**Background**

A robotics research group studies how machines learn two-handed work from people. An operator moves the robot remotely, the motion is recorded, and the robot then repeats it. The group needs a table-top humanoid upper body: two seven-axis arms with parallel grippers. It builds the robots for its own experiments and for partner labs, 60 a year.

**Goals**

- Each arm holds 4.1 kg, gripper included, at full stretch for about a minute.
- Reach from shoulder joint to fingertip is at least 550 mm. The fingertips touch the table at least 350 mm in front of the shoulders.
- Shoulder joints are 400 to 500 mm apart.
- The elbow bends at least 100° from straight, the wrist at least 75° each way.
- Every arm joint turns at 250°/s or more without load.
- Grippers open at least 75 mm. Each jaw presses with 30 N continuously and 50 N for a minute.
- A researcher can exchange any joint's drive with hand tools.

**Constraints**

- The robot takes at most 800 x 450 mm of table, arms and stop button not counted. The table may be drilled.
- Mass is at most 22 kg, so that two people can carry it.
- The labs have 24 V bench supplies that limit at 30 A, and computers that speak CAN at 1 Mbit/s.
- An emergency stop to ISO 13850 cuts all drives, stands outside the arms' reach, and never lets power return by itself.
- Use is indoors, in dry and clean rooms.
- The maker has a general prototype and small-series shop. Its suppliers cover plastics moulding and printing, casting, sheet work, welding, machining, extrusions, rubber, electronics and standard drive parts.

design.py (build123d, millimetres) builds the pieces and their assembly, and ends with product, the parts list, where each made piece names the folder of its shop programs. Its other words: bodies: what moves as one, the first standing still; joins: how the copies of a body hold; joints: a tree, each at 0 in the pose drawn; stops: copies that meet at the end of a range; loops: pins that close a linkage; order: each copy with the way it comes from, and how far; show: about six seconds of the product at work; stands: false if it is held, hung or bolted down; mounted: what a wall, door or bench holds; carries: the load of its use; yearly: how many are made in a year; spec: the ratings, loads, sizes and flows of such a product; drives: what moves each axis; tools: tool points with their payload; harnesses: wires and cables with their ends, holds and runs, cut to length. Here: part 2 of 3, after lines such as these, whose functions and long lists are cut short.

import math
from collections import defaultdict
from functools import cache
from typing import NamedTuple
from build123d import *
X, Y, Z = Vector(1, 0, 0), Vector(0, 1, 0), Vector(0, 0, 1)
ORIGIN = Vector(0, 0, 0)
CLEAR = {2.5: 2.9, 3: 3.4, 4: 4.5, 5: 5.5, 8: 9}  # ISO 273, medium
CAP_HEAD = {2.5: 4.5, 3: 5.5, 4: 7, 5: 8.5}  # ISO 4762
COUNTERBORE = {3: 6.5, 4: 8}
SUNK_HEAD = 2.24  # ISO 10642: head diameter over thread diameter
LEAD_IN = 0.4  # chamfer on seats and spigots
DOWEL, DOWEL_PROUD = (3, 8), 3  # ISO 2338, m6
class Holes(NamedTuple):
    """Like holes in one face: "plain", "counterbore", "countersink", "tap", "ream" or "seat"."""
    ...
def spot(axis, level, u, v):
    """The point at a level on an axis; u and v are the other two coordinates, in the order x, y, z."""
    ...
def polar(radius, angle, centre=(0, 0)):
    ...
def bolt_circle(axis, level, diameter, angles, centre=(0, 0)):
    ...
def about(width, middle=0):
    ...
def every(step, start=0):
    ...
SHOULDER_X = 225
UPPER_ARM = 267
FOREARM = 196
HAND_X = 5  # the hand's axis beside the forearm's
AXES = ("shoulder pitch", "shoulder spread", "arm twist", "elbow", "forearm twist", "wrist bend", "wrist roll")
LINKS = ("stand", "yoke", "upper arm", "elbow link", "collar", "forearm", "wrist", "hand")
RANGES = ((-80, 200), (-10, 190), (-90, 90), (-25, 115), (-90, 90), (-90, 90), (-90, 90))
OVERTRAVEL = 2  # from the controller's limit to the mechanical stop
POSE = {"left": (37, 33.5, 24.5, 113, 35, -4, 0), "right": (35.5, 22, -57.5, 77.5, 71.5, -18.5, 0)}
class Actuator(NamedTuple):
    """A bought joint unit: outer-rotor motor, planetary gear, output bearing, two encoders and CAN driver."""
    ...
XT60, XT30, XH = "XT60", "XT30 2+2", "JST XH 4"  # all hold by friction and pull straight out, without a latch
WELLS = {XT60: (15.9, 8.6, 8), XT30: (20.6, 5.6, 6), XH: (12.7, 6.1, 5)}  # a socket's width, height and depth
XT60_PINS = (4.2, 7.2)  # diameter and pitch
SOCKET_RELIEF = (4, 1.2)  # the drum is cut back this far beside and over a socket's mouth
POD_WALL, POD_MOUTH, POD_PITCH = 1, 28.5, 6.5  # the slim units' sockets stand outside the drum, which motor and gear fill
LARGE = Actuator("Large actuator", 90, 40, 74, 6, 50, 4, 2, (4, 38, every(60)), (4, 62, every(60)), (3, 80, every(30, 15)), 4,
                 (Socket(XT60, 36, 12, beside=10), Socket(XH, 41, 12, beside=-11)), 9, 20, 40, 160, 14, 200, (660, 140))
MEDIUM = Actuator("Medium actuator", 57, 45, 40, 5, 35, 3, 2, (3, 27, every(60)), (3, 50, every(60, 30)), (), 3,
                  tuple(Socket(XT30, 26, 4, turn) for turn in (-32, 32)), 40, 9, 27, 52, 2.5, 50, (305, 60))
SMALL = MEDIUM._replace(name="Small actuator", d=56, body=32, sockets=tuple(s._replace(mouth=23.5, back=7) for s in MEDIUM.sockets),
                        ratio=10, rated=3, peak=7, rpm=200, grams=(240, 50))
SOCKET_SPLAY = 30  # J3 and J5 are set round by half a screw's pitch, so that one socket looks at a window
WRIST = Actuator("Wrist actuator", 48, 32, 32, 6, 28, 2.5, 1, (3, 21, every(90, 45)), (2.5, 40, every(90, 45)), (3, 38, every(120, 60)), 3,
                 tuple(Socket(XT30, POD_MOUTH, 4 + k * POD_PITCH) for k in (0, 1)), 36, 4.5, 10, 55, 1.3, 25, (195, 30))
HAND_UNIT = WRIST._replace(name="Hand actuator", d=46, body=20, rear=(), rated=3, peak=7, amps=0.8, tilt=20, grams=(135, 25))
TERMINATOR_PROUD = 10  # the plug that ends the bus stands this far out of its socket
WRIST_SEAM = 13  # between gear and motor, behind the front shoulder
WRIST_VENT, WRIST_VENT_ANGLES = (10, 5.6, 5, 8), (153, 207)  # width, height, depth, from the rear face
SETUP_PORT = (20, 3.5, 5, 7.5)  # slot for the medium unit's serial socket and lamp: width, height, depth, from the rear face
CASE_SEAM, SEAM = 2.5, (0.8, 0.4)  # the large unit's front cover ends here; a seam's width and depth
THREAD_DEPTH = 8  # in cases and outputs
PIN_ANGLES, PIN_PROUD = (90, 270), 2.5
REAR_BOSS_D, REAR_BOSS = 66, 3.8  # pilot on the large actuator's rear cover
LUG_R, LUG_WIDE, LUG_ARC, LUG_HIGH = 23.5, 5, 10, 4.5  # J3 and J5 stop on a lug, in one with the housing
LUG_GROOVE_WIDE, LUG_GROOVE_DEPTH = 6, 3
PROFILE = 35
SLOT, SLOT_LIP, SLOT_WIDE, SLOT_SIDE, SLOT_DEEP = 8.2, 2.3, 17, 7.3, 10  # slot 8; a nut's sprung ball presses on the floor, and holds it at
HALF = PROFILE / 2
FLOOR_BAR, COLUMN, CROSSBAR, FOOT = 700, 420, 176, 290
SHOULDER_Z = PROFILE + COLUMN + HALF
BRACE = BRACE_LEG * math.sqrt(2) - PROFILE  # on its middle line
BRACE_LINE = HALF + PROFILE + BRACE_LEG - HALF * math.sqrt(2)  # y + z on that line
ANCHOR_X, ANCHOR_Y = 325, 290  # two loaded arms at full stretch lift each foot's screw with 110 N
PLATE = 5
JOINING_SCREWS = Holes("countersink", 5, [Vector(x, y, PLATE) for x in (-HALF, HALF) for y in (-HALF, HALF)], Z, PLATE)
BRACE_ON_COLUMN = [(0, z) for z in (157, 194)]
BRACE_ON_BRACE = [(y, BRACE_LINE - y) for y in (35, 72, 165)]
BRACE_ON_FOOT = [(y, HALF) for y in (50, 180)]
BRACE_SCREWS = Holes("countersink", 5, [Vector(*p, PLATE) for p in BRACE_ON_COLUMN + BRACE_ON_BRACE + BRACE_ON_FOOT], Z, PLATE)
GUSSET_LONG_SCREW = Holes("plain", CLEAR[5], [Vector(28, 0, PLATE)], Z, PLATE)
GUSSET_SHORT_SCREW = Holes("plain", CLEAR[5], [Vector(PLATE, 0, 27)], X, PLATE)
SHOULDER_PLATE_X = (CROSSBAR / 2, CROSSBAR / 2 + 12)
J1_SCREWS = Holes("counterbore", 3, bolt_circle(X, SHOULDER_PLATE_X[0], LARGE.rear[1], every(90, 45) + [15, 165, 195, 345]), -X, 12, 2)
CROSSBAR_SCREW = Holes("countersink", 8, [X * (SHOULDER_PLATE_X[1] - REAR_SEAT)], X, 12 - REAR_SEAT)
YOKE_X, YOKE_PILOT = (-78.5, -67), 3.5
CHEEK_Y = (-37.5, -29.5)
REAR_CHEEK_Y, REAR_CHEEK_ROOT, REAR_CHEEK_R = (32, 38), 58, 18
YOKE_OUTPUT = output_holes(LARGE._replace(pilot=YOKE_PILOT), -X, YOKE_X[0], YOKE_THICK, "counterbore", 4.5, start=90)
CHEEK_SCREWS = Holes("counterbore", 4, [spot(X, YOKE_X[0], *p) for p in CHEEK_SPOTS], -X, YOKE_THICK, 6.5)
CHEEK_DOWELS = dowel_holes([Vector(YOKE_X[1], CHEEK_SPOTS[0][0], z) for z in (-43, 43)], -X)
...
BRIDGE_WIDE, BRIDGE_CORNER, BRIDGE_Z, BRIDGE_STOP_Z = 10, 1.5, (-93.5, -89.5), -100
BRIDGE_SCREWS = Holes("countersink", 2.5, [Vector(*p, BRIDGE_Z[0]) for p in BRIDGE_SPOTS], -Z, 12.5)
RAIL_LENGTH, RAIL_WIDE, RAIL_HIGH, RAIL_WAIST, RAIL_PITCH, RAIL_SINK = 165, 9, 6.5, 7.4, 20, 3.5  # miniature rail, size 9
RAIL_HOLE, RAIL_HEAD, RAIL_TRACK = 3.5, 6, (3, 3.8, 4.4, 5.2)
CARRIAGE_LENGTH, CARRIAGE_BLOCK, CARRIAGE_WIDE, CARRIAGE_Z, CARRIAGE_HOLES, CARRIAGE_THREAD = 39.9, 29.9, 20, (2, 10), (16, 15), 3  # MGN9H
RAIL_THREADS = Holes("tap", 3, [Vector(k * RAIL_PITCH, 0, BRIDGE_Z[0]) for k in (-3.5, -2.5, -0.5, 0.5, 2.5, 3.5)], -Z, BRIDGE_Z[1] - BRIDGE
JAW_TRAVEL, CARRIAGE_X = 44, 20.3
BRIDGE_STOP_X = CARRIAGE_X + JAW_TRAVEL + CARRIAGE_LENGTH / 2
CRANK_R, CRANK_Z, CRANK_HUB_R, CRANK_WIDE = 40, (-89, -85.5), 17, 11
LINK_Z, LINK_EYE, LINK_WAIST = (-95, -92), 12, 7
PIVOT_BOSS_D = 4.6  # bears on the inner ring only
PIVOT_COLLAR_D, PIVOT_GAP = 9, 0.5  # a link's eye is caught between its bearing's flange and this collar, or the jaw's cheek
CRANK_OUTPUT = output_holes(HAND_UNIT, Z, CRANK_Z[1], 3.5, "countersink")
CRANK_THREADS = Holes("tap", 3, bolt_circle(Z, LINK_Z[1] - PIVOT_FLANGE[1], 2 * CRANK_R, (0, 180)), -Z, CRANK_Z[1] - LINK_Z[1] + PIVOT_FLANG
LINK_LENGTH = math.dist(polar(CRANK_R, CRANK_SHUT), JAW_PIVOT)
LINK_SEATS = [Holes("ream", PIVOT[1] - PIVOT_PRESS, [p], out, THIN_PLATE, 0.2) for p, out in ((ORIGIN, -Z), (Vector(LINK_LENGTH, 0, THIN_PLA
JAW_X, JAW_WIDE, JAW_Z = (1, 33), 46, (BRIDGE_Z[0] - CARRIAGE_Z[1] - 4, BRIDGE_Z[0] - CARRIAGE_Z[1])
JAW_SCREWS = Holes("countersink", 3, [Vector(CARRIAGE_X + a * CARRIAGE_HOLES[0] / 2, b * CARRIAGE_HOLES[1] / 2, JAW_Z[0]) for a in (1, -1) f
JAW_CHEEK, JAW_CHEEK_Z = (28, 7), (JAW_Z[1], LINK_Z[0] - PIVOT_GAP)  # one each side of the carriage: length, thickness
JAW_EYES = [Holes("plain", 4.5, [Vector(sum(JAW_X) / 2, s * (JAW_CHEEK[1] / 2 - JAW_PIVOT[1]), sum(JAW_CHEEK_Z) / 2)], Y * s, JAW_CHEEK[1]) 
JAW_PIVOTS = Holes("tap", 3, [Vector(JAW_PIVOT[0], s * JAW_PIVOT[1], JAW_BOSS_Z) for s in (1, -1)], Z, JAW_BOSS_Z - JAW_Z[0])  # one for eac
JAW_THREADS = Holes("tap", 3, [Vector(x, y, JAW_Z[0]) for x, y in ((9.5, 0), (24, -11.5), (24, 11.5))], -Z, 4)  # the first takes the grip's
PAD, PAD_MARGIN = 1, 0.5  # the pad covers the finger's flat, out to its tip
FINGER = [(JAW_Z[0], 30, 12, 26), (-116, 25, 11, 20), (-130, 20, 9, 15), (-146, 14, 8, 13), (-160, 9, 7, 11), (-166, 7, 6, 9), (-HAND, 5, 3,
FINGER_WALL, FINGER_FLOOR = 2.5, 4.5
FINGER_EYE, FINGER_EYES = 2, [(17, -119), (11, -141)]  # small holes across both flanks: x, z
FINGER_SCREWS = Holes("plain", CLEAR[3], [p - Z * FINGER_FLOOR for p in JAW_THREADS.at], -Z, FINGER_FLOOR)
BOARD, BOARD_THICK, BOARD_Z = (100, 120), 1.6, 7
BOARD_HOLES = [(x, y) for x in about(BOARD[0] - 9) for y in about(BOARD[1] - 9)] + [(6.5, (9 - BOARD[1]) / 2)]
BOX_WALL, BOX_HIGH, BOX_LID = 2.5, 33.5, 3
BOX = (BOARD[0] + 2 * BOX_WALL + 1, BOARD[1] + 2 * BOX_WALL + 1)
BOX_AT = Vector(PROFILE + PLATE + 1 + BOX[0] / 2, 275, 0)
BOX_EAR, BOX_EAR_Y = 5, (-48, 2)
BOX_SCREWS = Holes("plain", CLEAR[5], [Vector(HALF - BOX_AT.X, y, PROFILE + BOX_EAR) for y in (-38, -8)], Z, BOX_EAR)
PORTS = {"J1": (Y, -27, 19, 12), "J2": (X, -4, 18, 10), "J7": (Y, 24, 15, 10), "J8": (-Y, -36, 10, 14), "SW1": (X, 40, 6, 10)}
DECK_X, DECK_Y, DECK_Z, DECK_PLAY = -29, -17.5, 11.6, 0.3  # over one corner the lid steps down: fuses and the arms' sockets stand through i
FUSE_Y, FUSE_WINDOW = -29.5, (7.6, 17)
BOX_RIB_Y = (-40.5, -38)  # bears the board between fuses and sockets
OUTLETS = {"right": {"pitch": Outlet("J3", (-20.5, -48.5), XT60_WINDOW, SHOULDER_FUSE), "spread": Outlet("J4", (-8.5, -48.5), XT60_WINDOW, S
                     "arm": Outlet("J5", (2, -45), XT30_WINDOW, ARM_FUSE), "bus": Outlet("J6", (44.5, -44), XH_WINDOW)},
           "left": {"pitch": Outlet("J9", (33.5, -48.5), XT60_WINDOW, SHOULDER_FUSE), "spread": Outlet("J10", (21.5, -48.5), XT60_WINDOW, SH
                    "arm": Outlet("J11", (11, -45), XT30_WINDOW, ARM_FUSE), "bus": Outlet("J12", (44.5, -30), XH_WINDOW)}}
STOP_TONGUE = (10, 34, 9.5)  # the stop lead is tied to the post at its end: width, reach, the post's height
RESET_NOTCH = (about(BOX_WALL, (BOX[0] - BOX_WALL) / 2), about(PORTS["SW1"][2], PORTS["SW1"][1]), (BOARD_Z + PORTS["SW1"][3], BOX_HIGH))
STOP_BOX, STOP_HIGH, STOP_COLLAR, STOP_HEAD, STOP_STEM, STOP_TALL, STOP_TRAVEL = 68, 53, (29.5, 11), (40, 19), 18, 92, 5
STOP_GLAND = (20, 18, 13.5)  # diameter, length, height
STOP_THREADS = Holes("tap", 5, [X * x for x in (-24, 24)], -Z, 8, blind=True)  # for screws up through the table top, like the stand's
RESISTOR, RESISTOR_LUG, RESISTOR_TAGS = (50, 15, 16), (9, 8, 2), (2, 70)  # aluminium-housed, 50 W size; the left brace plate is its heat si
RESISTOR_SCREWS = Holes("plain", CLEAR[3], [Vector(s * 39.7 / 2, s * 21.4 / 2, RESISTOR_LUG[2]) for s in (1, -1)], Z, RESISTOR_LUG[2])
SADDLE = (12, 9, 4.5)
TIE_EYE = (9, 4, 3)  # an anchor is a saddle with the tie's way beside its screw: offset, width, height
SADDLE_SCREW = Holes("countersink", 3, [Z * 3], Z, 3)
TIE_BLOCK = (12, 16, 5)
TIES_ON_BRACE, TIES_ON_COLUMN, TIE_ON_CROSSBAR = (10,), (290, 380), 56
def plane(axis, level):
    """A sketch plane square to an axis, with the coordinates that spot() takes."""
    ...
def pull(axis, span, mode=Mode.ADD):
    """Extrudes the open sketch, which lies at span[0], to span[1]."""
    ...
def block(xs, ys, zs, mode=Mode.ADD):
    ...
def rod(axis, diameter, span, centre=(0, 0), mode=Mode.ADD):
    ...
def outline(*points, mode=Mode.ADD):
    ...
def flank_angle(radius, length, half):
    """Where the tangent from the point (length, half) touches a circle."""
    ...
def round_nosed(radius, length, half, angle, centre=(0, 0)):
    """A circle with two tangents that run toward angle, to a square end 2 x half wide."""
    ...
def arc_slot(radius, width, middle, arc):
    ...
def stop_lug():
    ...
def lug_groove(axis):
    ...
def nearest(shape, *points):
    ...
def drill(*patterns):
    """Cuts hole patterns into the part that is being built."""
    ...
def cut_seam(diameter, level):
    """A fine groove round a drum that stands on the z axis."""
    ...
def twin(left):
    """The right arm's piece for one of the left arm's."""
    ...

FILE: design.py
# ================================================================ elbow
@cache
def make_elbow_flange_left():
    with BuildPart() as flange:
        rod(Z, 2 * ELBOW_FLANGE_R, ELBOW_FLANGE_Z, (0, ELBOW_FLANGE_Y))
        block(about(3 * ELBOW_FLANGE_R), about(ELBOW_FLANGE_FLATS, ELBOW_FLANGE_Y), ELBOW_FLANGE_Z, Mode.INTERSECT)  # the shell slides over the flats
        with BuildSketch(plane(Z, ELBOW_FLANGE_Z[1])):
            add(lug_groove(2))
        extrude(amount=LUG_GROOVE_DEPTH, dir=-Z, mode=Mode.SUBTRACT)
        drill(*ELBOW_FLANGE_OUTPUT, ELBOW_SCREWS, ELBOW_DOWELS[1])
    return flange.part


def make_elbow_flange_right():
    return twin(make_elbow_flange_left())


def elbow_outline(top):
    """Disc and neck. The front edge lies along the collar's rear face at full bend."""
    front, back = ELBOW_NECK_Y
    touch = polar(ELBOW_R, 270 - ELBOW_STOP, ELBOW)
    throat = (front, touch[1] + (front - touch[0]) * math.tan(math.radians(180 - ELBOW_STOP)))
    nape = (back, ELBOW[1] + math.sqrt(ELBOW_R**2 - back**2))
    with BuildSketch() as shape:
        with BuildLine():
            ThreePointArc(touch, polar(ELBOW_R, 270, ELBOW), nape)
            Polyline(nape, (back, top), (front, top), throat, touch)
        make_face()
        fillet(nearest(shape, nape), ELBOW_NECK_BLEND)
        fillet(nearest(shape, throat), 7)
    return shape.sketch


@cache
def make_elbow_plate_left():
    top, (along, length, width, high) = ELBOW_FLANGE_Z[0], ELBOW_LUG
    flank = flank_angle(BRACKET_R, -COLLAR_Z[1], BRACKET_WIDE / 2)
    with BuildPart() as plate:
        with BuildSketch(plane(X, ELBOW_PLATE_X[0])):
            add(elbow_outline(top))
        pull(X, ELBOW_PLATE_X)
        block((ELBOW_PLATE_X[1], ELBOW_PAD[0]), ELBOW_PAD[1:3], (top - ELBOW_PAD[3], top))
        with BuildSketch(plane(X, ELBOW_PLATE_X[1])):
            for side, bend in ((-1, ELBOW_STOP), (1, RANGES[3][0] - OVERTRAVEL)):
                with Locations(Pos(*ELBOW) * Rot(0, 0, 270 - bend + side * flank) * Pos(BRACKET_R + width / 2, -side * along)):
                    RectangleRounded(width, length, 2)
        extrude(amount=high, dir=X)
        rod(X, MEDIUM.nose_d + NOSE_ROOM, ELBOW_PLATE_X, ELBOW, Mode.SUBTRACT)
        drill(J4_SEAT, J4_SCREWS, RIM_THREADS, COVER_SCREWS, ELBOW_THREADS, ELBOW_DOWELS[0])
    return plate.part


def make_elbow_plate_right():
    return twin(make_elbow_plate_left())


def fairing_section(x0, x1, y0, y1, fullness, inset):
    def bulge(t):
        return (abs(math.cos(t)) ** fullness + abs(math.sin(t)) ** fullness) ** (-1 / fullness)

    a, b = (x1 - x0) / 2 - inset, (y1 - y0) / 2 - inset
    turns = [math.radians(angle) for angle in every(15, 90)]
    with BuildSketch() as shape:
        with BuildLine():
            points = [Vector((x0 + x1) / 2 + a * bulge(t) * math.cos(t), (y0 + y1) / 2 + b * bulge(t) * math.sin(t)) for t in turns]
            add(Edge.make_spline(points, periodic=True, parameters=list(range(len(points) + 1))))
        make_face()
    return shape.sketch


@cache
def fairing_body(inset):
    """The elbow link's skin, or with an inset the room inside it."""
    with BuildPart() as skin:
        for z, *sizes in FAIRING:
            with BuildSketch(plane(Z, z + (0.1 if inset else 0))):
                add(fairing_section(*sizes, inset))
        loft()
        for side, scoop in ((1, OUTER_SCOOP), (-1, INNER_SCOOP)):
            with BuildSketch(plane(Y, -ELBOW_R - 5)):
                with BuildLine():
                    arc = ThreePointArc(*((x - 0.8 * side * inset, z + 0.8 * inset) for x, z in scoop))
                    Polyline(arc @ 1, ((arc @ 1).X, -UPPER_ARM), (side * 50, -UPPER_ARM), (side * 50, (arc @ 0).Y), arc @ 0)
                make_face()
            pull(Y, about(2 * ELBOW_R + 10), Mode.SUBTRACT)
        with Locations(Pos(Z * -UPPER_ARM) * Rot(-ELBOW_STOP, 0, 0) * Pos(Z * (inset + 0.2 - 2 * ELBOW_R))):
            Cylinder(COLLAR_D / 2 + COLLAR_ROOM + inset, 2 * ELBOW_R, rotation=(0, 0, 90), mode=Mode.SUBTRACT)
    return skin.part


def tie_bridge():
    """A loop for a cable tie, standing on z = 0; the cable runs along x."""
    length, width, high = TIE_BRIDGE
    with BuildPart() as bridge:
        block(about(length), about(width), (-1.5, high))
        block(about(length / 2), about(width), (0.4, high - 1.5), Mode.SUBTRACT)
    return bridge.part


@cache
def make_elbow_shell_left():
    """The inner half of the fairing, in one with the cap over J4."""
    seam, rear = ELBOW_PLATE_X[0], J4_SHOULDER - MEDIUM.body
    skin, room, bridge = fairing_body(0), fairing_body(FAIRING_WALL), tie_bridge()
    with BuildPart() as shell:
        add(skin)
        add(room, mode=Mode.SUBTRACT)
        split(bisect_by=plane(X, seam), keep=Keep.BOTTOM)
        block(*FAIRING_VENT, Mode.SUBTRACT)
        with BuildSketch(plane(X, SHELL_FLANGE_X)):
            add(elbow_outline(COVER_END + 8))
        pull(X, (SHELL_FLANGE_X, seam))
        with BuildSketch(plane(X, SHELL_FLANGE_X)):
            with Locations(ELBOW):
                RegularPolygon(SHELL_SEAM[0], len(RIM_SCREWS.at), rotation=RIM_START)
                RegularPolygon(SHELL_SEAM[0] - SHELL_SEAM[1], len(RIM_SCREWS.at), rotation=RIM_START, mode=Mode.SUBTRACT)
        extrude(amount=SHELL_SEAM[2], dir=X, mode=Mode.SUBTRACT)
        with BuildPart() as cap:
            rod(X, CAP_D, (CAP_END, seam), ELBOW)
            fillet(cap.edges().sort_by(Axis.X)[0], 2)
        rod(X, MEDIUM.d + 3, (rear - 0.5, seam), ELBOW, Mode.SUBTRACT)
        block((rear - 0.5, rear + CAP_WINDOW[1]), (CAP_WINDOW[0], CAP_D), about(CAP_D, ELBOW[1]), Mode.SUBTRACT)
        for p in RIM_SCREWS.at:
            rod(X, COUNTERBORE[3], (CAP_END, SHELL_FLANGE_X), (p.Y, p.Z), Mode.SUBTRACT)
        drill(RIM_SCREWS)
        with Locations(Plane(CAP_TIE, x_dir=(0, 1, 1), z_dir=-X), Plane(NECK_TIE, x_dir=Z, z_dir=Y)):
            add(bridge)
    return shell.part


def make_elbow_shell_right():
    return twin(make_elbow_shell_left())


@cache
def make_elbow_cover_left():
    """The outer half of the fairing, which runs out on the plate's face."""
    face = ELBOW_PLATE_X[1]
    skin, hollow = fairing_body(0), fairing_body(FAIRING_WALL)
    with BuildPart() as room:
        add(hollow)
        split(bisect_by=plane(Z, ELBOW_FLANGE_Z[0] - ELBOW_PAD[3] - 0.5))
    with BuildPart() as cover:
        add(skin)
        add(room.part, mode=Mode.SUBTRACT)
        split(bisect_by=plane(X, ELBOW_PLATE_X[0] + 0.3))
        split(bisect_by=plane(Z, COVER_END))
        block((0, face), (ELBOW_NECK_Y[0] - 0.4, ELBOW_NECK_Y[1] + 0.4), (COVER_END, ELBOW_FLANGE_Z[0]), Mode.SUBTRACT)
        block((0, face), about(2 * ELBOW_R), (COVER_END, COVER_END + 6), Mode.SUBTRACT)
        block(*FAIRING_VENT, Mode.SUBTRACT)
        for p in COVER_SCREWS.at:
            rod(X, INSERT_D, (face, face + INSERT_LENGTH + 1), (p.Y, p.Z), Mode.SUBTRACT)
    return cover.part


def make_elbow_cover_right():
    return twin(make_elbow_cover_left())


def make_elbow_bracket():
    with BuildPart() as bracket:
        with BuildSketch(plane(X, BRACKET_X[0])):
            add(round_nosed(BRACKET_R, -COLLAR_Z[1], BRACKET_WIDE / 2, 270))
        pull(X, BRACKET_X)
        rod(Z, COLLAR_D, (COLLAR_Z[1], BRACKET_R), mode=Mode.INTERSECT)  # flush with the collar
        drill(*BRACKET_OUTPUT, BRACKET_THREADS, BRACKET_DOWELS[0])
    return bracket.part


@cache
def make_collar_left():
    inner, outer = SMALL.d / 2 - 2, COLLAR_D / 2 - COLLAR_WALL
    with BuildPart() as collar:
        rod(Z, COLLAR_D, COLLAR_Z)
        chamfer(collar.edges().filter_by(GeomType.CIRCLE), LEAD_IN)
        rod(Z, SMALL.nose_d + NOSE_ROOM, COLLAR_Z, mode=Mode.SUBTRACT)
        drill(J5_SEAT)
        cut_seam(COLLAR_D, COLLAR_SEAM)
        with BuildSketch(plane(Z, COLLAR_Z[1])):
            add(arc_slot((inner + outer) / 2, outer - inner, 180, COLLAR_POCKET[1]))
        extrude(amount=COLLAR_POCKET[0], dir=-Z, mode=Mode.SUBTRACT)
        with BuildSketch(Plane(Vector(*polar(inner, J5_SOCKETS), COLLAR_WINDOW[2]), x_dir=polar(1, J5_SOCKETS + 90), z_dir=polar(1, J5_SOCKETS))):
            RectangleRounded(*COLLAR_WINDOW[:2], COLLAR_WINDOW_CORNER)
        extrude(amount=COLLAR_D / 2, mode=Mode.SUBTRACT)
        with BuildSketch(plane(Z, COLLAR_Z[0])):
            add(stop_lug())
        extrude(amount=LUG_HIGH, dir=-Z)
        drill(COLLAR_SCREWS, J5_SCREWS, BRACKET_DOWELS[1], COLLAR_SADDLE, *COLLAR_TIE)
    return collar.part


def make_collar_right():
    return twin(make_collar_left())


# ================================================================ forearm and wrist
def make_forearm_flange():
    with BuildPart() as flange:
        rod(Z, 2 * FOREARM_FLANGE_R, FOREARM_FLANGE_Z)
        split(bisect_by=plane(X, FOREARM_X[1]), keep=Keep.BOTTOM)
        with BuildSketch(plane(Z, FOREARM_FLANGE_Z[1])):
            add(lug_groove(4))
        extrude(amount=LUG_GROOVE_DEPTH, dir=-Z, mode=Mode.SUBTRACT)
        drill(*FOREARM_OUTPUT, FOREARM_SCREWS, FOREARM_DOWELS[1])
    return flange.part


def make_forearm():
    root, top = FOREARM_FLANGE_Z[0], FOREARM_EDGE[0][0]
    face, (high, flat, length, relief) = WRIST_TAIL[1] / 2, FOREARM_STEP
    stops = {s: Pos(*WRIST_AT) * Rot(0, 0, s * (RANGES[5][1] + OVERTRAVEL - 90)) for s in (1, -1)}
    with BuildPart() as forearm:
        with BuildSketch(plane(X, top)):
            add(round_nosed(FOREARM_NOSE_R, FOREARM + root, FOREARM_HALF, 90, WRIST_AT))
        pull(X, (top, FOREARM_X[1]))
        with BuildSketch(plane(X, top)):
            outline((-FOREARM_INSIDE[0], root), (FOREARM_INSIDE[0], root), (FOREARM_INSIDE[1], -FOREARM), (-FOREARM_INSIDE[1], -FOREARM))
        pull(X, (top, FOREARM_X[0]), Mode.SUBTRACT)
        with BuildSketch(plane(Y, -FOREARM_HALF)):  # the webs sweep down to the wrist
            with BuildLine():
                edge = ThreePointArc(*FOREARM_EDGE)
                Polyline(edge @ 1, (FOREARM_X[0], FOREARM_EDGE[2][1]), (FOREARM_X[0], -2 * FOREARM), (top, -2 * FOREARM), edge @ 0)
            make_face()
        pull(Y, about(2 * FOREARM_HALF), Mode.SUBTRACT)
        with BuildSketch(plane(X, FOREARM_X[0])):
            for s, bent in stops.items():
                with Locations(bent):
                    outline((0, face), (s * high, face), (s * high, face + flat), (s * (high - 1), face + length), (0, face + length))
        pull(X, FOREARM_X)
        with BuildSketch(plane(X, FOREARM_X[0])):
            with Locations(*(bent * Pos(s * (-WRIST_FOOT_Z[1] - 0.2), face - relief) for s, bent in stops.items())):
                Circle(relief)
        pull(X, FOREARM_X, Mode.SUBTRACT)
        drill(J6_SCREWS, J6_PINS, FOREARM_TIE, FOREARM_THREADS, FOREARM_DOWELS[0])
    return forearm.part


def make_wrist_bracket():
    with BuildPart() as bracket:
        with BuildSketch(plane(Z, WRIST_FOOT_Z[0])) as foot:
            outline(*WRIST_FOOT)
            with Locations((HAND_X, 0)):
                Circle(WRIST_R)
                Rectangle(*WRIST_TAIL, align=(Align.MIN, Align.CENTER))
            fillet(nearest(foot, *((HAND_X - WRIST_R, y) for y in about(WRIST_FOOT_WIDE))), 2.7)
            fillet(nearest(foot, *((HAND_X + WRIST_TAIL[0] / 2, y) for y in about(WRIST_TAIL[1]))), 2.7)
        pull(Z, (WRIST_FOOT_Z[0], WRIST_FOOT_Z[1] + WRIST_COVE))
        with BuildSketch(plane(Y, -WRIST_R)):  # the inside of the angle, with its cove
            with Locations((WRIST_X[1], WRIST_FOOT_Z[1])):
                RectangleRounded(4 * WRIST_R, 4 * WRIST_R, WRIST_COVE, align=Align.MIN)
        pull(Y, about(2 * WRIST_R), Mode.SUBTRACT)
        with BuildSketch(plane(X, WRIST_X[0])) as side:
            Circle(WRIST_R)
            with Locations((0, WRIST_FOOT_Z[0] / 2)):
                Rectangle(WRIST_NECK, -WRIST_FOOT_Z[0])
            fillet(nearest(side, *((y, -WRIST_R) for y in about(WRIST_NECK))), 5.5)
        pull(X, WRIST_X)
        drill(*WRIST_OUTPUT, WRIST_EYE, *WRIST_FOOT_OUTPUT)
    return bracket.part


# ================================================================ hand
def make_hand_ring():
    (width, reach), (inner, outer, start, high) = RING_TONGUE, RING_LUG
    stop = RANGES[6][1] + OVERTRAVEL
    with BuildPart() as ring:
        with BuildSketch(plane(Z, RING_Z[0])) as shape:
            Circle(RING_R)
            Rectangle(2 * SIDE_X[0], 2 * RING_R + 2, mode=Mode.INTERSECT)
            RectangleRounded(width, reach, 2, align=(Align.CENTER, Align.MAX))
            fillet(nearest(shape, *((x, -RING_R) for x in about(width))), 4.5)
        pull(Z, RING_Z)
        for s in (1, -1):
            with BuildSketch(plane(Z, RING_Z[1])):
                outline((0, 0), polar(2 * outer, s * start), polar(2 * outer, s * (170 - stop)))
                Circle(outer, mode=Mode.INTERSECT)
                Circle(inner, mode=Mode.SUBTRACT)
                with Locations(Rot(0, 0, -s * stop) * Pos(-HAND_X, 0)):
                    outline((WRIST_X[0], WRIST_NECK / 2), (WRIST_X[0], -WRIST_NECK / 2), *WRIST_FOOT, mode=Mode.SUBTRACT)
            extrude(amount=high, dir=Z)
        rod(Z, HAND_UNIT.nose_d + NOSE_ROOM, RING_Z, mode=Mode.SUBTRACT)
        drill(J7_SEAT, J7_SCREWS, *RING_THREADS, *(tight for tight, _ in RING_DOWELS))
    return ring.part


def make_hand_side_plate():
    with BuildPart() as plate:
        block(SIDE_X, about(SIDE_WIDE), (GRIP_SHOULDER, RING_Z[1]))
        drill(*SIDE_SCREWS, RING_DOWELS[0][1], SIDE_THREADS)
    return plate.part


FRONT_PLATE_HOLES = Holes("plain", CLEAR[2.5], [Vector(*p, THIN_PLATE) for p in BRIDGE_SPOTS], Z, THIN_PLATE)


def make_front_plate():
    with BuildPart() as plate:
        with BuildSketch():
            Circle(FRONT_PLATE_R)
            RectangleRounded(2 * SIDE_X[1] + 2, SIDE_WIDE, 1)
            Circle((HAND_UNIT.nose_d + NOSE_ROOM) / 2, mode=Mode.SUBTRACT)
        extrude(amount=THIN_PLATE)
        drill(GRIP_SCREWS, FRONT_PLATE_HOLES)
    return plate.part


def make_rail_bridge():
    with BuildPart() as bridge:
        with BuildSketch(plane(Z, BRIDGE_Z[0])) as shape:
            RectangleRounded(BRIDGE_LENGTH, BRIDGE_WIDE, BRIDGE_CORNER)
            Rectangle(2 * SIDE_X[1] + 3, SIDE_WIDE)
            fillet([v for v in shape.vertices() if abs(v.X) < BRIDGE_STOP_X and abs(v.Y) < SIDE_WIDE / 2 - 1], 4.5)
        pull(Z, BRIDGE_Z)
        with BuildSketch(plane(Z, BRIDGE_STOP_Z)):  # end stops for the carriages
            RectangleRounded(BRIDGE_LENGTH, BRIDGE_WIDE, BRIDGE_CORNER)
            Rectangle(2 * BRIDGE_STOP_X, SIDE_WIDE, mode=Mode.SUBTRACT)
        pull(Z, (BRIDGE_STOP_Z, BRIDGE_Z[0]))
        for s in (1, -1):  # feet, between which the crank swings
            block((s * (SIDE_X[0] - 1.5), s * (SIDE_X[1] + 1.5)), about(SIDE_WIDE), (BRIDGE_Z[1], GRIP_SHOULDER - THIN_PLATE))
        drill(BRIDGE_SCREWS, RAIL_THREADS)
    return bridge.part


def make_crank():
    with BuildPart() as crank:
        with BuildSketch(plane(Z, CRANK_Z[0])) as shape:
            SlotCenterToCenter(2 * CRANK_R, CRANK_WIDE)
            Circle(CRANK_HUB_R)
            fillet([v for v in shape.vertices() if abs(v.X) < CRANK_HUB_R], 6)
        pull(Z, CRANK_Z)
        for p in CRANK_THREADS.at:
            rod(Z, PIVOT_COLLAR_D, (LINK_Z[1] + PIVOT_GAP, CRANK_Z[0]), (p.X, p.Y))
            rod(Z, PIVOT_BOSS_D, (p.Z, CRANK_Z[0]), (p.X, p.Y))
        drill(*CRANK_OUTPUT, CRANK_THREADS)
    return crank.part


def make_link():
    with BuildPart() as link:
        with BuildSketch() as shape:
            with Locations((LINK_LENGTH / 2, 0)):
                Rectangle(LINK_LENGTH, LINK_WAIST)
            with Locations((0, 0), (LINK_LENGTH, 0)):
                Circle(LINK_EYE / 2)
            fillet([v for v in shape.vertices() if abs(abs(v.Y) - LINK_WAIST / 2) < 0.01], 5)
        extrude(amount=THIN_PLATE)
        drill(*LINK_SEATS)
    return link.part

def make_jaw():
    with BuildPart() as jaw:
        with BuildSketch(plane(Z, JAW_Z[0])):
            with Locations((sum(JAW_X) / 2, 0)):
                RectangleRounded(JAW_X[1] - JAW_X[0], JAW_WIDE, 3)
        pull(Z, JAW_Z)
        with BuildSketch(plane(Z, JAW_Z[1])):
            with Locations(*((sum(JAW_X) / 2, p.Y) for p in JAW_PIVOTS.at)):
                RectangleRounded(*JAW_CHEEK, 2)
        pull(Z, JAW_CHEEK_Z)
        for p in JAW_PIVOTS.at:
            rod(Z, PIVOT_BOSS_D, (JAW_Z[1], p.Z), (p.X, p.Y))
        drill(JAW_SCREWS, JAW_PIVOTS, JAW_THREADS, *JAW_EYES)
    return jaw.part


def make_finger():
    """A tapering trough: flat where it grips, flaring to two rims at its back."""
    rim = 3
    with BuildPart() as hollow:
        for z, high, flat, wide in FINGER[:-1]:
            side = [(PAD + FINGER_WALL + 0.5, flat - FINGER_WALL + 0.5), (high - rim + 1.5, wide - FINGER_WALL), (high + rim, wide - FINGER_WALL)]
            with BuildSketch(plane(Z, z)):
                outline(*side, *((x, -y) for x, y in side[::-1]))
        loft()
        split(bisect_by=plane(Z, JAW_Z[0] - FINGER_FLOOR), keep=Keep.BOTTOM)
    with BuildPart() as finger:
        for z, high, flat, wide in FINGER:
            side = [(PAD, flat), (high - rim, wide), (high, wide)]
            with BuildSketch(plane(Z, z)):
                outline(*side, *((x, -y) for x, y in side[::-1]))
        loft()
        add(hollow.part, mode=Mode.SUBTRACT)
        for p in FINGER_EYES:
            rod(Y, FINGER_EYE, about(JAW_WIDE), p, Mode.SUBTRACT)
        drill(FINGER_SCREWS)
    return finger.part


def make_finger_pad():
    side = [(z, flat - PAD_MARGIN) for z, _, flat, _ in FINGER[1:]]
    with BuildPart() as pad:
        with BuildSketch():
            outline(*side, *((z, -y) for z, y in side[::-1]))
        extrude(amount=PAD)
    return pad.part


# ================================================================ power box
def make_power_board():
    with BuildPart() as board:
        with BuildSketch():
            Rectangle(*BOARD)
            with Locations(*BOARD_HOLES):
                Circle(1.6, mode=Mode.SUBTRACT)
        extrude(amount=BOARD_THICK)
    return board.part


def stepped_block(up, out):
    """The box's outside, or with more height and a fuller step that of its lid."""
    with BuildPart() as shape:
        with BuildSketch():
            RectangleRounded(*BOX, 3)
        extrude(amount=BOX_HIGH + up)
        block((DECK_X + out, BOX[0]), (-BOX[1], DECK_Y - out), (DECK_Z + up, BOX_HIGH + up), Mode.SUBTRACT)
    return shape.part


def make_power_box():
    outside = stepped_block(0, 0)
    with BuildPart() as box:
        add(outside)
        block(about(BOX[0] - 2 * BOX_WALL), about(BOX[1] - 2 * BOX_WALL), (BOX_WALL, BOX_HIGH), Mode.SUBTRACT)
        block((PROFILE + 0.5 - BOX_AT.X, -BOX[0] / 2), BOX_EAR_Y, (0, BOX_HIGH))  # the ear reaches over the rear foot
        block((PROFILE + 0.5 - BOX_AT.X, -BOX[0] / 2 - 0.5), BOX_EAR_Y, (BOX_HIGH, PROFILE))
        block((HALF / 2 - BOX_AT.X, -BOX[0] / 2 - 0.5), BOX_EAR_Y, (PROFILE, PROFILE + BOX_EAR))
        across, end = about(STOP_TONGUE[0], PORTS["J7"][1]), BOX[1] / 2 + STOP_TONGUE[1]
        block(across, (BOX[1] / 2, end), (0, BOX_EAR))
        block(across, (end - TIE_BRIDGE[0], end), (0, STOP_TONGUE[2]))
        block(across, about(TIE_BRIDGE[0] / 2, end - TIE_BRIDGE[0] / 2), (BOX_EAR, BOX_EAR + 2), Mode.SUBTRACT)
        block((DECK_X, BOARD[0] / 2 - 10), BOX_RIB_Y, (BOX_WALL, BOARD_Z))
        for p in BOARD_HOLES:
            rod(Z, 8.5, (BOX_WALL, BOARD_Z), p)
            rod(Z, INSERT_D, (BOARD_Z - INSERT_LENGTH - 1.5, BOARD_Z), p, Mode.SUBTRACT)
        for out, along, width, high in PORTS.values():
            with Locations(spot(out, out.dot(Vector(BOX)) / 2, along, BOARD_Z + high / 2)):
                Box(*((2 * BOX_WALL, width) if out.X else (width, 2 * BOX_WALL)), high, mode=Mode.SUBTRACT)
        block(*RESET_NOTCH, Mode.SUBTRACT)
        drill(BOX_SCREWS)
    return box.part


DECK_HOLES = [(x, y) for x, y in BOARD_HOLES if x > DECK_X and y < DECK_Y]
DECK_SCREWS = Holes("plain", CLEAR[3], [Vector(*p, DECK_Z + BOX_LID) for p in DECK_HOLES], Z, DECK_Z + BOX_LID - BOARD_Z - BOARD_THICK)
LID_SCREWS = Holes("counterbore", 3, [Vector(*p, BOX_HIGH + BOX_LID) for p in BOARD_HOLES if p not in DECK_HOLES], Z, BOX_HIGH + BOX_LID - BOARD_Z - BOARD_THICK, 3.2)


def make_power_box_lid():
    outside, inside = stepped_block(BOX_LID, BOX_WALL), stepped_block(0, DECK_PLAY)
    with BuildPart() as lid:
        add(outside)
        add(inside, mode=Mode.SUBTRACT)
        with BuildSketch(plane(Z, DECK_Z)):
            with Locations((0, BOARD[1] / 6)), GridLocations(1, 8, 1, 7):
                SlotOverall(40, 2.5)
            for outlet in (outlet for arm in OUTLETS.values() for outlet in arm.values()):
                with Locations(outlet.at):
                    Rectangle(*outlet.window)
                if outlet.fuse:
                    with Locations((outlet.at[0], FUSE_Y)):
                        Rectangle(*FUSE_WINDOW)
        extrude(amount=BOX_HIGH, mode=Mode.SUBTRACT)
        for p in DECK_SCREWS.at + LID_SCREWS.at:  # posts that hold the board down
            rod(Z, 8.5, (BOARD_Z + BOARD_THICK, p.Z), (p.X, p.Y))
        for p in LID_SCREWS.at:
            rod(Z, 9.4, (BOX_HIGH - BOX_LID, BOX_HIGH), (p.X, p.Y))
        block(RESET_NOTCH[0], about(PORTS["SW1"][2] - 0.6, PORTS["SW1"][1]), RESET_NOTCH[2])  # shuts the notch over the reset button
        drill(LID_SCREWS, DECK_SCREWS)
    return lid.part


# ================================================================ bought parts
def case_threads(unit):
    level = unit.nose if unit.front[1] < unit.nose_d else 0
    patterns = [(unit.front, level, Z)] + ([(unit.rear, -unit.body, -Z)] if unit.rear else [])
    return [Holes("tap", size, bolt_circle(Z, z, circle, angles), out, THREAD_DEPTH) for (size, circle, angles), z, out in patterns]


def output_threads(unit):
    return [Holes("tap", unit.output[0], bolt_circle(Z, unit.face, *unit.output[1:]), Z, THREAD_DEPTH)]


def cut_port(unit, angle, width, high, depth, back):
    """A shallow window in an actuator's drum."""
    with Locations(Rot(0, 0, angle) * Pos(unit.d / 2, 0, back - unit.body)):
        Box(2 * depth, width, high, mode=Mode.SUBTRACT)


def make_actuator_case(unit):
    """The front shoulder lies on z = 0, and the sockets are on the side toward x."""
    inward, outward = ((end, Align.CENTER, Align.CENTER) for end in (Align.MAX, Align.MIN))
    with BuildPart() as case:
        rod(Z, unit.d, (-unit.body, 0))
        rod(Z, unit.nose_d, (0, unit.nose))
        chamfer([e for e in case.edges().filter_by(GeomType.CIRCLE) if e.radius > unit.nose_d / 2 + 1 or e.center().Z > 1], LEAD_IN)
        if unit is LARGE:
            rod(Z, REAR_BOSS_D, (-unit.body - REAR_BOSS, -unit.body))
            cut_seam(unit.d, -CASE_SEAM)
        if unit is MEDIUM:
            cut_port(unit, 180 - SOCKET_SPLAY, *SETUP_PORT)
        if unit is WRIST:
            cut_seam(unit.d, -WRIST_SEAM)
            for angle in WRIST_VENT_ANGLES:
                cut_port(unit, angle, *WRIST_VENT)
            for angle in PIN_ANGLES:
                rod(Z, unit.pin_d, (-unit.body - PIN_PROUD, -unit.body), polar(unit.rear[1] / 2, angle))
            chamfer(case.edges().group_by(Axis.Z)[0], 0.3)
        rod(Z, unit.flange_d + 0.1, (0, unit.nose), mode=Mode.SUBTRACT)
        for socket in unit.sockets:
            width, high, deep = WELLS[socket.plug]
            with Locations(Rot(0, 0, socket.turn) * Pos(socket.mouth, socket.beside, socket.back - unit.body)):
                if socket.mouth > unit.d / 2:
                    Box(2 * deep, width + 2 * POD_WALL, high + 2 * POD_WALL - 0.2, align=inward)
                else:
                    Box(unit.d, width + 2 * SOCKET_RELIEF[0], high + 2 * SOCKET_RELIEF[1], align=outward, mode=Mode.SUBTRACT)
                Box(deep, width, high, align=inward, mode=Mode.SUBTRACT)
            if socket.plug == XT60:
                for y in about(XT60_PINS[1], socket.beside):
                    rod(X, XT60_PINS[0], (socket.mouth - deep, socket.mouth - 0.5), (y, socket.back - unit.body))
        drill(*case_threads(unit))
    return case.part


def make_actuator_output(unit):
    with BuildPart() as output:
        rod(Z, unit.flange_d, (0, unit.face))
        chamfer(output.edges().sort_by(Axis.Z)[-1], 0.3)
        for angle in PIN_ANGLES:
            rod(Z, unit.pin_d, (unit.face, unit.face + PIN_PROUD), polar(unit.output[1] / 2, angle))
        chamfer(output.edges().group_by(Axis.Z)[-1], 0.3)
        drill(*output_threads(unit))
    return output.part


def screw_standard(name):
    kind, _, size = name.split()
    return {"Cap": "ISO4762", "Countersunk": "ISO10642", "Button": "ISO7380"}[kind] + " " + size


def make_screw(name):
    standard, size = screw_standard(name).split()
    d, length = map(float, size[1:].split("x"))
    key = {2.5: 2, 3: 2.5, 4: 3, 5: 4, 8: 6}[d]
    with BuildPart() as screw:
        rod(Z, d, (-length, 0))
        chamfer(screw.edges().sort_by(Axis.Z)[0], 0.1 * d)
        if standard == "ISO4762":
            rod(Z, CAP_HEAD[d], (0, d))
            chamfer(screw.edges().sort_by(Axis.Z)[-1], 0.1 * d)
        elif standard == "ISO10642":
            Cone(d / 2, SUNK_HEAD * d / 2, (SUNK_HEAD - 1) * d / 2, align=(Align.CENTER, Align.CENTER, Align.MAX))
        else:
            rod(Z, 1.75 * d, (0, 0.55 * d))
            fillet(screw.edges().sort_by(Axis.Z)[-1], 0.47 * d)
        with BuildSketch(plane(Z, screw.part.bounding_box().max.Z)):
            RegularPolygon((key if standard == "ISO4762" else 0.8 * key) / 2, 6, major_radius=False)
        extrude(amount=-0.42 * d, mode=Mode.SUBTRACT)
    return screw.part


def make_dowel():
    with BuildPart() as dowel:
        rod(Z, DOWEL[0], (0, DOWEL[1]))
        chamfer(dowel.edges().filter_by(GeomType.CIRCLE), 0.3)
    return dowel.part


def make_insert():
    with BuildPart() as insert:
        rod(Z, INSERT_D, (-INSERT_LENGTH, 0))
        rod(Z, 3, (-INSERT_LENGTH, 0), mode=Mode.SUBTRACT)
    return insert.part


def make_inner_ring(bore, outside, width):
    with BuildPart() as ring:
        rod(Z, bore + 0.32 * (outside - bore), (0, width))
        rod(Z, bore, (0, width), mode=Mode.SUBTRACT)
    return ring.part


def make_outer_ring(bore, outside, width, flange=None):
    land = 0.32 * (outside - bore)
    with BuildPart() as ring:
        rod(Z, outside, (0, width))
        if flange:
            rod(Z, flange[0], (0, flange[1]))
        rod(Z, bore + land + 0.1, (0, width), mode=Mode.SUBTRACT)
        for z in (0, width):  # the shields lie under the rings' faces
            rod(Z, outside - land, about(0.6, z), mode=Mode.SUBTRACT)
    return ring.part


NUT_X, NUT_WIDE, NUT_THICK, NUT_BEVEL = (-8, 14), 13.5, 6.4, 2.4  # T-slot nut for slot 8, with a sprung ball
NUT_NECK, NUT_RIB = 7.8, 1.2
NUT_BALL, NUT_BALL_X, NUT_BALL_OUT = 3.5, 11.6, 1.3


def make_slot_nut():
    with BuildPart() as nut:
        block(NUT_X, about(NUT_WIDE), (-NUT_THICK, 0))
        chamfer(nut.edges().filter_by(Axis.X).group_by(Axis.Z)[0], NUT_BEVEL)
        block(NUT_X, about(NUT_NECK), (0, NUT_RIB))
        with Locations((NUT_BALL_X, 0, NUT_BALL / 2 - NUT_THICK - NUT_BALL_OUT)):
            Sphere(NUT_BALL / 2)
        rod(Z, 5, (-NUT_THICK, NUT_RIB), mode=Mode.SUBTRACT)
    return nut.part


def rail_section(play):
    wide, waist = RAIL_WIDE / 2 + play, RAIL_WAIST / 2 + play
    side = [(wide, -play), *zip((wide, waist, waist, wide), RAIL_TRACK), (wide, RAIL_HIGH + play)]
    with BuildSketch(Plane.YZ) as shape:
        outline(*side, *((-y, z) for y, z in side[::-1]))
    return shape.sketch


def make_rail():
    with BuildPart() as rail:
        extrude(rail_section(0), RAIL_LENGTH / 2, both=True)
        with Locations(Z * RAIL_HIGH), GridLocations(RAIL_PITCH, 1, RAIL_LENGTH // RAIL_PITCH, 1):
            CounterBoreHole(RAIL_HOLE / 2, RAIL_HEAD / 2, RAIL_SINK)
    return rail.part


CARRIAGE_THREADS = Holes("tap", 3, [Vector(p.X - CARRIAGE_X, p.Y, CARRIAGE_Z[1]) for p in JAW_SCREWS.at], Z, CARRIAGE_THREAD)


def make_carriage():
    with BuildPart() as carriage:
        block(about(CARRIAGE_BLOCK), about(CARRIAGE_WIDE), CARRIAGE_Z)
        block(about(CARRIAGE_LENGTH), about(CARRIAGE_WIDE - 0.5), (CARRIAGE_Z[0], CARRIAGE_Z[1] - 0.3))  # end caps
        extrude(rail_section(0.05), CARRIAGE_LENGTH, both=True, mode=Mode.SUBTRACT)
        drill(CARRIAGE_THREADS)
    return carriage.part


def make_tie_saddle():
    with BuildPart() as saddle:
        block(about(SADDLE[0]), about(SADDLE[1]), (0, SADDLE[2]))
        block(about(3), about(SADDLE[1]), (SADDLE_SCREW.depth, 3.8), Mode.SUBTRACT)
        rod(Z, 7, (SADDLE_SCREW.depth, SADDLE[2]), mode=Mode.SUBTRACT)
        drill(SADDLE_SCREW)
    return saddle.part


def make_tie_anchor():
    (eye, way, high), width = TIE_EYE, SADDLE[1]
    with BuildPart() as anchor:
        block((-eye, width / 2), about(width), (0, SADDLE_SCREW.depth))
        block(about(2 * way, -eye), about(width), (0, SADDLE[2]))
        block(about(way, -eye), about(width), (0, high), Mode.SUBTRACT)
        drill(SADDLE_SCREW)
    return anchor.part


def make_brake_resistor():
    length, width, high = RESISTOR
    with BuildPart() as resistor:
        block(about(length), about(width), (0, high))
        with Locations(Z * high), GridLocations(1, width / 4, 1, 3):
            Box(length, 1.5, 4, mode=Mode.SUBTRACT)
        for p in RESISTOR_SCREWS.at:
            block(about(RESISTOR_LUG[0], p.X), about(RESISTOR_LUG[1], p.Y), (0, p.Z))
        rod(X, RESISTOR_TAGS[0], about(RESISTOR_TAGS[1]), (0, high / 2))
        drill(RESISTOR_SCREWS)
    return resistor.part


def make_bus_terminator():
    """A plug that holds the resistor. The socket's mouth lies on x = 0."""
    width, high, deep = WELLS[XT30]
    with BuildPart() as plug:
        block((-deep, TERMINATOR_PROUD), about(width), about(high))
        chamfer(plug.edges().group_by(Axis.X)[-1], 1)
    return plug.part


def make_tie_block():
    with BuildPart() as tie:
        block(about(TIE_BLOCK[0]), about(TIE_BLOCK[1]), (0, TIE_BLOCK[2]))
        block(about(5), about(TIE_BLOCK[1]), (1.5, 3.5), Mode.SUBTRACT)
        block(about(NUT_NECK), about(SLOT), (-SLOT_LIP, 0))
        block(about(NUT_NECK), about(NUT_WIDE), (-SLOT_LIP - 2, -SLOT_LIP))
    return tie.part


def make_stop_station():
    top = STOP_HIGH + STOP_COLLAR[1]
    with BuildPart() as station:
        with BuildSketch():
            RectangleRounded(STOP_BOX, STOP_BOX, 5)
        extrude(amount=STOP_HIGH)
        fillet(station.edges().group_by(Axis.Z)[-1], 2)
        rod(Z, STOP_COLLAR[0], (STOP_HIGH, top))
        rod(Z, STOP_STEM + 0.2, (top - 10 - STOP_TRAVEL, top), mode=Mode.SUBTRACT)
        rod(Y, STOP_GLAND[0], (-STOP_BOX / 2 - STOP_GLAND[1], -STOP_BOX / 2), (0, STOP_GLAND[2]))
        drill(STOP_THREADS)
    return station.part


def make_stop_button():
    with BuildPart() as head:
        rod(Z, STOP_HEAD[0], (STOP_TALL - STOP_HEAD[1], STOP_TALL))
        fillet(head.edges().sort_by(Axis.Z)[-1], STOP_HEAD[1] / 2)
        rod(Z, STOP_STEM, (STOP_HIGH + STOP_COLLAR[1] - 10, STOP_TALL - STOP_HEAD[1]))
    return head.part


# ================================================================ places and order of assembly
PLACES, BODIES = defaultdict(list), defaultdict(list)
ORDER, JOINS, JOINTS, DRIVES, LOOPS, STOPS, TOOLS, HARNESSES, ANCHORS = ([] for _ in range(9))
SIDES = {"left": 1, "right": -1}


class Link(NamedTuple):
    """A body and its frame. On the right side, x is turned round."""

    body: str
    frame: Location
    side: int = 1

    def point(self, p):
        p = Vector(p)
        return (self.frame * Pos(self.side * p.X, p.Y, p.Z)).position

    def way(self, v):
        return (self.point(v) - self.point(ORIGIN)).normalized()

    def at(self, p=ORIGIN, z=Z, x=None):
        x = Plane(ORIGIN, z_dir=z).x_dir if x is None else x
        return Plane(self.point(p), x_dir=self.way(x), z_dir=self.way(z)).location

    def copy(self, piece, place):
        PLACES[piece].append(place)
        BODIES[self.body].append(f"{piece}-{len(PLACES[piece])}")
        return BODIES[self.body][-1]


def put(steps, link, piece, places, way, travel=40):
    names = [link.copy(piece, place) for place in places]
    steps.append({"put": names, "from": link.way(way), "travel": travel})
    return names


def put_group(steps, name, group, link, way, travel=50):
    steps += [{"group": name, "steps": group}, {"put": ["@" + name], "from": link.way(way), "travel": travel}]


def screw(steps, link, holes, length, size=None, piece_at=None, well=0):
    """Screws for a hole pattern, given in the link's frame or, with piece_at, in that of a placed piece."""
    name = f"{'Countersunk' if holes.kind == 'countersink' else 'Cap'} screw M{size or holes.size}x{length}"
    link = link if piece_at is None else Link(link.body, piece_at)
    return put(steps, link, name, [link.at(p - holes.out * holes.sink, holes.out) for p in holes.at], holes.out, length + holes.sink + well + 2)


def slide_in(steps, link, piece, spots, out, along, travel):
    """Slot nuts and tie blocks go in at a profile's open end; spots lie on its face."""
    sink = SLOT_LIP if piece == "Slot nut" else 0
    return put(steps, link, piece, [link.at(Vector(p) - out * sink, out, along) for p in spots], along, travel)


def press_dowels(steps, link, holes, into):
    places = [link.at(p - holes.out * holes.depth, holes.out) for p in holes.at]
    JOINS.extend([dowel, into, "press"] for dowel in put(steps, link, "Dowel", places, holes.out, 10))


class Drive(NamedTuple):
    """An actuator as fitted."""

    unit: Actuator
    case: str
    output: str
    link: Link
    origin: Vector
    axis: Vector
    sockets: Vector


def socket_place(drive, socket):
    """The middle of a socket's mouth, and the way that it looks."""
    out = drive.sockets.rotate(Axis(ORIGIN, drive.axis), drive.link.side * socket.turn)
    beside = drive.axis.cross(out) * drive.link.side * socket.beside
    return drive.origin + drive.axis * (socket.back - drive.unit.body) + out * socket.mouth + beside, out


def socket_toward(drive, way):
    return max(drive.unit.sockets, key=lambda socket: socket_place(drive, socket)[0].dot(way))


def put_actuator(steps, unit, link, origin, axis, sockets, driven, clock, way):
    case = link.copy(unit.name + " case", link.at(origin, axis, sockets))
    output = driven.copy(unit.name + " output", Plane(link.point(origin), x_dir=driven.way(clock), z_dir=link.way(axis)).location)
    steps.append({"put": [case, output], "from": link.way(way), "travel": 45})
    return Drive(unit, case, output, link, origin, axis, sockets)


def arm_links(name):
    """The stand at shoulder height, then the links that J1 to J7 move; adds the joints."""
    s = SIDES[name]
    offsets = (X * s * SHOULDER_X, ORIGIN, ORIGIN, Z * -UPPER_ARM, ORIGIN, Z * -FOREARM, X * s * HAND_X)
    axes = (-X, Y * -s, Z * s, -X, Z * s, -X, Z * s)
    faces = (X * YOKE_X[0], Y * TRAY_FLOOR_Y[0], Z * ELBOW_FLANGE_Z[1], X * BRACKET_X[0], Z * FOREARM_FLANGE_Z[1], X * WRIST_X[1], Z * WRIST_FOOT_Z[0])
    links = [Link("stand", Pos(Z * SHOULDER_Z), s)]
    for joint, body, shift, axis, face, angle, limits in zip(AXES, LINKS[1:], offsets, axes, faces, POSE[name], RANGES):
        frame = links[-1].frame * Location(shift, axis, angle)
        links.append(Link(f"{name} {body}", frame, s))
        JOINTS.append({"name": f"{name} {joint}", "type": "hinge", "on": links[-2].body, "moves": links[-1].body, "at": links[-1].point(face),
                       "axis": Link(body, frame).way(axis), "range": [limit - angle for limit in limits]})
    return links


def put_gusset(steps, link, corner, long_leg, short_leg, long_screw=12):
    place = link.at(corner, short_leg, long_leg)
    put(steps, link, "Gusset", [place], long_leg + short_leg, 15)
    screw(steps, link, GUSSET_LONG_SCREW, long_screw, 5, place)
    screw(steps, link, GUSSET_SHORT_SCREW, 12, 5, place)


STAND = {name: Link("stand", Location(), s) for name, s in SIDES.items()}
ARMS = {name: arm_links(name) for name in SIDES}
FITTED = {name: {} for name in SIDES}  # what each arm's leads plug into or are tied to
UP_BRACE, OFF_BRACE = Vector(0, -1, 1).normalized(), Vector(0, 1, 1).normalized()
BRACE_MIDDLE = Vector(HALF, (BRACE_LINE - HALF) / 2, (BRACE_LINE + HALF) / 2)
BRACE_TIES = [BRACE_MIDDLE + OFF_BRACE * HALF + UP_BRACE * along for along in TIES_ON_BRACE]
COLUMN_TIES = [Vector(HALF, HALF, z) for z in TIES_ON_COLUMN]
CROSSBAR_TIE = Vector(TIE_ON_CROSSBAR, HALF, SHOULDER_Z)


def build_stand():
    middle = STAND["left"]
    put(ORDER, middle, "Floor bar", [middle.at((-FLOOR_BAR / 2, 0, HALF), X, Y)], Z)
    for name, side in STAND.items():
        for piece, root, along in (("Column", Vector(HALF, 0, PROFILE), Z), ("Rear foot", Vector(HALF, HALF, HALF), Y)):
            bar = []
            put(bar, side, piece, [side.at(root, along, X)], along)
            put(bar, side, "Button screw M8x20", [side.at(root - along * SLOT_LIP, -along)], -along)
            put_group(ORDER, f"{name} {piece.lower()}", bar, side, X, FLOOR_BAR / 2)
        slide_in(ORDER, side, "Slot nut", [(PROFILE + PLATE + GUSSET_SHORT_SCREW.at[0].Z, 0, PROFILE)], Z, X, FLOOR_BAR / 2)
        slide_in(ORDER, side, "Slot nut", [(PROFILE, *p) for p in [(0, PROFILE + GUSSET_LONG_SCREW.at[0].X)] + BRACE_ON_COLUMN], X, Z, COLUMN)
        slide_in(ORDER, side, "Slot nut", [(PROFILE, *p) for p in BRACE_ON_FOOT], X, Y, FOOT)
        column_ties = slide_in(ORDER, side, "Tie block", COLUMN_TIES, Y, Z, COLUMN / 2)
        for out in (Y, -Y):
            slide_in(ORDER, side, "Slot nut", [out * HALF + (HALF, 0, SHOULDER_Z - PROFILE)], out, Z, PROFILE)
        brace = []
        put(brace, side, "Brace", [side.at(BRACE_MIDDLE, UP_BRACE, OFF_BRACE)], Z)
        slide_in(brace, side, "Slot nut", [(PROFILE, *p) for p in BRACE_ON_BRACE], X, UP_BRACE, BRACE + PROFILE)
        brace_ties = slide_in(brace, side, "Tie block", BRACE_TIES, OFF_BRACE, UP_BRACE, BRACE)
        put_group(ORDER, f"{name} brace", brace, side, X)
        for bar, ties in (("Brace", brace_ties), ("Column", column_ties)):
            JOINS.extend([tie, f"{bar}-{len(PLACES[bar])}", "clamp"] for tie in ties)  # the clips' feet wedge behind the slot's lips
        FITTED[name]["ties"] = brace_ties + column_ties
        put(ORDER, side, f"Brace plate {name}", [side.at(X * PROFILE, X, Y)], X)
        screw(ORDER, side, BRACE_SCREWS._replace(at=[Vector(PROFILE + PLATE, p.X, p.Y) for p in BRACE_SCREWS.at], out=X), 12)
        put_gusset(ORDER, side, (PROFILE + PLATE, 0, PROFILE), Z, X, 16)
        for p, along in (((ANCHOR_X, 0, 0), X), ((HALF, ANCHOR_Y, 0), Y)):
            ANCHORS.extend(slide_in(ORDER, side, "Slot nut", [p], -Z, along, PROFILE))

    beam = []
    put(beam, middle, "Crossbar", [middle.at((-CROSSBAR / 2, 0, SHOULDER_Z), X, Y)], Z)
    for name, (top, yoke, *_) in ARMS.items():
        for out in (Y, -Y):
            slide_in(beam, top, "Slot nut", [(out + X) * HALF], out, X, CROSSBAR / 2)
        for out in (Z, -Z):
            slide_in(beam, top, "Slot nut", [out * HALF + X * (CROSSBAR / 2 - GUSSET_LONG_SCREW.at[0].X)], out, X, CROSSBAR / 2)
        FITTED[name]["ties"] += slide_in(beam, STAND[name], "Tie block", [CROSSBAR_TIE], Y, X, CROSSBAR / 2)
        JOINS.append([FITTED[name]["ties"][-1], "Crossbar-1", "clamp"])
        FITTED[name]["shoulder plate"], = put(beam, top, "Shoulder plate", [top.at(z=Z * top.side, x=X)], X)
        screw(beam, top, CROSSBAR_SCREW, 25)
        FITTED[name][1] = put_actuator(beam, LARGE, top, X * (SHOULDER_PLATE_X[1] + LARGE.body), X, Y, yoke, Z, X)
        screw(beam, top, J1_SCREWS, 16)
        stop = spot(X, SHOULDER_PLATE_X[1] + LARGE.body + LARGE.nose, *polar(LARGE.front[1] / 2, 180 - sum(RANGES[0]) / 2))
        put(beam, top, "Cap screw M4x6", [top.at(stop, X)], X)
        for out in (Z, -Z):
            put_gusset(beam, top, X * CROSSBAR / 2 + out * HALF, -X, out)
    put_group(ORDER, "shoulder beam", beam, middle, Z, 80)
    for out in (Y, -Y):
        place = middle.at(out * HALF + Z * (SHOULDER_Z - HALF), out, X)
        put(ORDER, middle, "Joining plate", [place], out)
        screw(ORDER, middle, JOINING_SCREWS, 12, piece_at=place)


def build_shoulder(name):
    _, yoke, upper, elbow, *_ = ARMS[name]
    fitted, upright = FITTED[name], yoke.at(z=Z * yoke.side, x=X)
    fork, cheek = [], []
    fitted["yoke base"], = put(fork, yoke, "Yoke base", [upright], X)
    buffers = put(fork, yoke, "Stop buffer", [yoke.at((YOKE_X[1] - BUFFER_SUNK, *p), X, Y) for p in BUFFER_SPOTS], X)
    JOINS.extend([buffer, fitted["yoke base"], "glue"] for buffer in buffers)
    press_dowels(cheek, yoke, CHEEK_DOWELS[0], *put(cheek, yoke, f"Cheek {name}", [yoke.at()], X))
    put_group(fork, f"{name} cheek", cheek, yoke, X)
    screw(fork, yoke, CHEEK_SCREWS, 12)
    put_group(ORDER, f"{name} yoke", fork, yoke, X)
    screw(ORDER, yoke, YOKE_OUTPUT[2], 10)
    fitted[2] = put_actuator(ORDER, LARGE, yoke, Y * (CHEEK_Y[1] + LARGE.body), Y, -X, upper, X, Y)
    screw(ORDER, yoke, J2_SCREWS, 10)

    arm = []
    fitted["tray"], = put(arm, upper, "Upper arm", [upper.frame], Y)
    stub, = put(arm, upper, "Idler stub", [upper.at(Y * TRAY_FLOOR_Y[1], Y)], Y)
    inner, _ = put_bearing(arm, "Idler bearing", upper, yoke, yoke.at(Y * (REAR_CHEEK_Y[0] - IDLER_FLOAT), Y), yoke.way(Y))
    JOINS.extend([[stub, fitted["tray"], "press"], [inner, stub, "press"]])
    twist = []
    put(twist, upper, f"Twist housing {name}", [upper.at()], Z)
    fitted[3] = put_actuator(twist, MEDIUM, upper, Z * J3_SHOULDER, -Z, Vector(polar(1, 90 - SOCKET_SPLAY)), elbow, Y, Z)
    screw(twist, upper, J3_SCREWS, 10)
    put_group(arm, f"{name} twist drive", twist, upper, -Z, 60)
    for holes in HOUSING_SCREWS:
        screw(arm, upper, holes, 16)
    fitted["tray saddle"] = put_saddle(arm, upper, TRAY_SADDLE, Z)
    put_group(ORDER, f"{name} upper arm", arm, upper, Y)
    screw(ORDER, upper, TRAY_OUTPUT[2], 12, 4)

    fitted["rear cheek"], = put(ORDER, yoke, "Rear cheek", [upright], Y)
    screw(ORDER, yoke, REAR_CHEEK_SCREWS, 12, 4)


def put_bearing(steps, piece, shaft, housing, place, way):
    rings = [shaft.copy(piece + " inner ring", place), housing.copy(piece + " outer ring", place)]
    steps.append({"put": rings, "from": way, "travel": 15})
    return rings


def put_saddle(steps, link, thread, along, piece="Tie saddle"):
    place = link.at(thread.at[0], thread.out, along)
    saddle, = put(steps, link, piece, [place], thread.out, 15)
    screw(steps, link, SADDLE_SCREW, 6, piece_at=place)
    return saddle


def build_elbow(name):
    elbow, collar, forearm = ARMS[name][3:6]
    fitted, core, cover, bracket, twist = FITTED[name], [], [], [], []
    press_dowels(core, elbow, ELBOW_DOWELS[0], *put(core, elbow, f"Elbow plate {name}", [elbow.at()], X))
    put(core, elbow, f"Elbow flange {name}", [elbow.at()], Z)
    screw(core, elbow, ELBOW_SCREWS, 12)
    put_group(ORDER, f"{name} elbow link", core, elbow, -Z, 25)
    screw(ORDER, elbow, ELBOW_FLANGE_OUTPUT[2], 12, 3)
    fairing, = put(cover, elbow, f"Elbow cover {name}", [elbow.at()], X)
    inserts = put(cover, elbow, "Insert M3", [elbow.at((ELBOW_PLATE_X[1], p.Y, p.Z), -X) for p in COVER_SCREWS.at], -X)
    put_group(ORDER, f"{name} elbow cover", cover, elbow, X)
    screw(ORDER, elbow, COVER_SCREWS, 12)
    fitted[4] = put_actuator(ORDER, MEDIUM, elbow, spot(X, J4_SHOULDER, *ELBOW), X, Y, collar, Y, -X)
    screw(ORDER, elbow, J4_SCREWS, 10)
    fitted["shell"], = put(ORDER, elbow, f"Elbow shell {name}", [elbow.at()], -X, 60)
    screw(ORDER, elbow, RIM_SCREWS, 10, 3, well=50)
    press_dowels(bracket, collar, BRACKET_DOWELS[0], *put(bracket, collar, "Elbow bracket", [collar.at()], X))
    put_group(ORDER, f"{name} elbow bracket", bracket, collar, X, 40)
    screw(ORDER, collar, BRACKET_OUTPUT[2], 16)

    fitted["collar"], = put(twist, collar, f"Collar {name}", [collar.at()], Z)
    fitted[5] = put_actuator(twist, SMALL, collar, Z * J5_SHOULDER, -Z, Vector(polar(1, J5_SOCKETS - SOCKET_SPLAY)), forearm, X, Z)
    screw(twist, collar, J5_SCREWS, 10)
    fitted["collar saddle"] = put_saddle(twist, collar, COLLAR_SADDLE, Z)
    put_group(ORDER, f"{name} collar", twist, collar, -Z, 30)
    screw(ORDER, collar, COLLAR_SCREWS, 40)
    JOINS.extend([insert, fairing, "press"] for insert in inserts)  # knurled, and set with heat
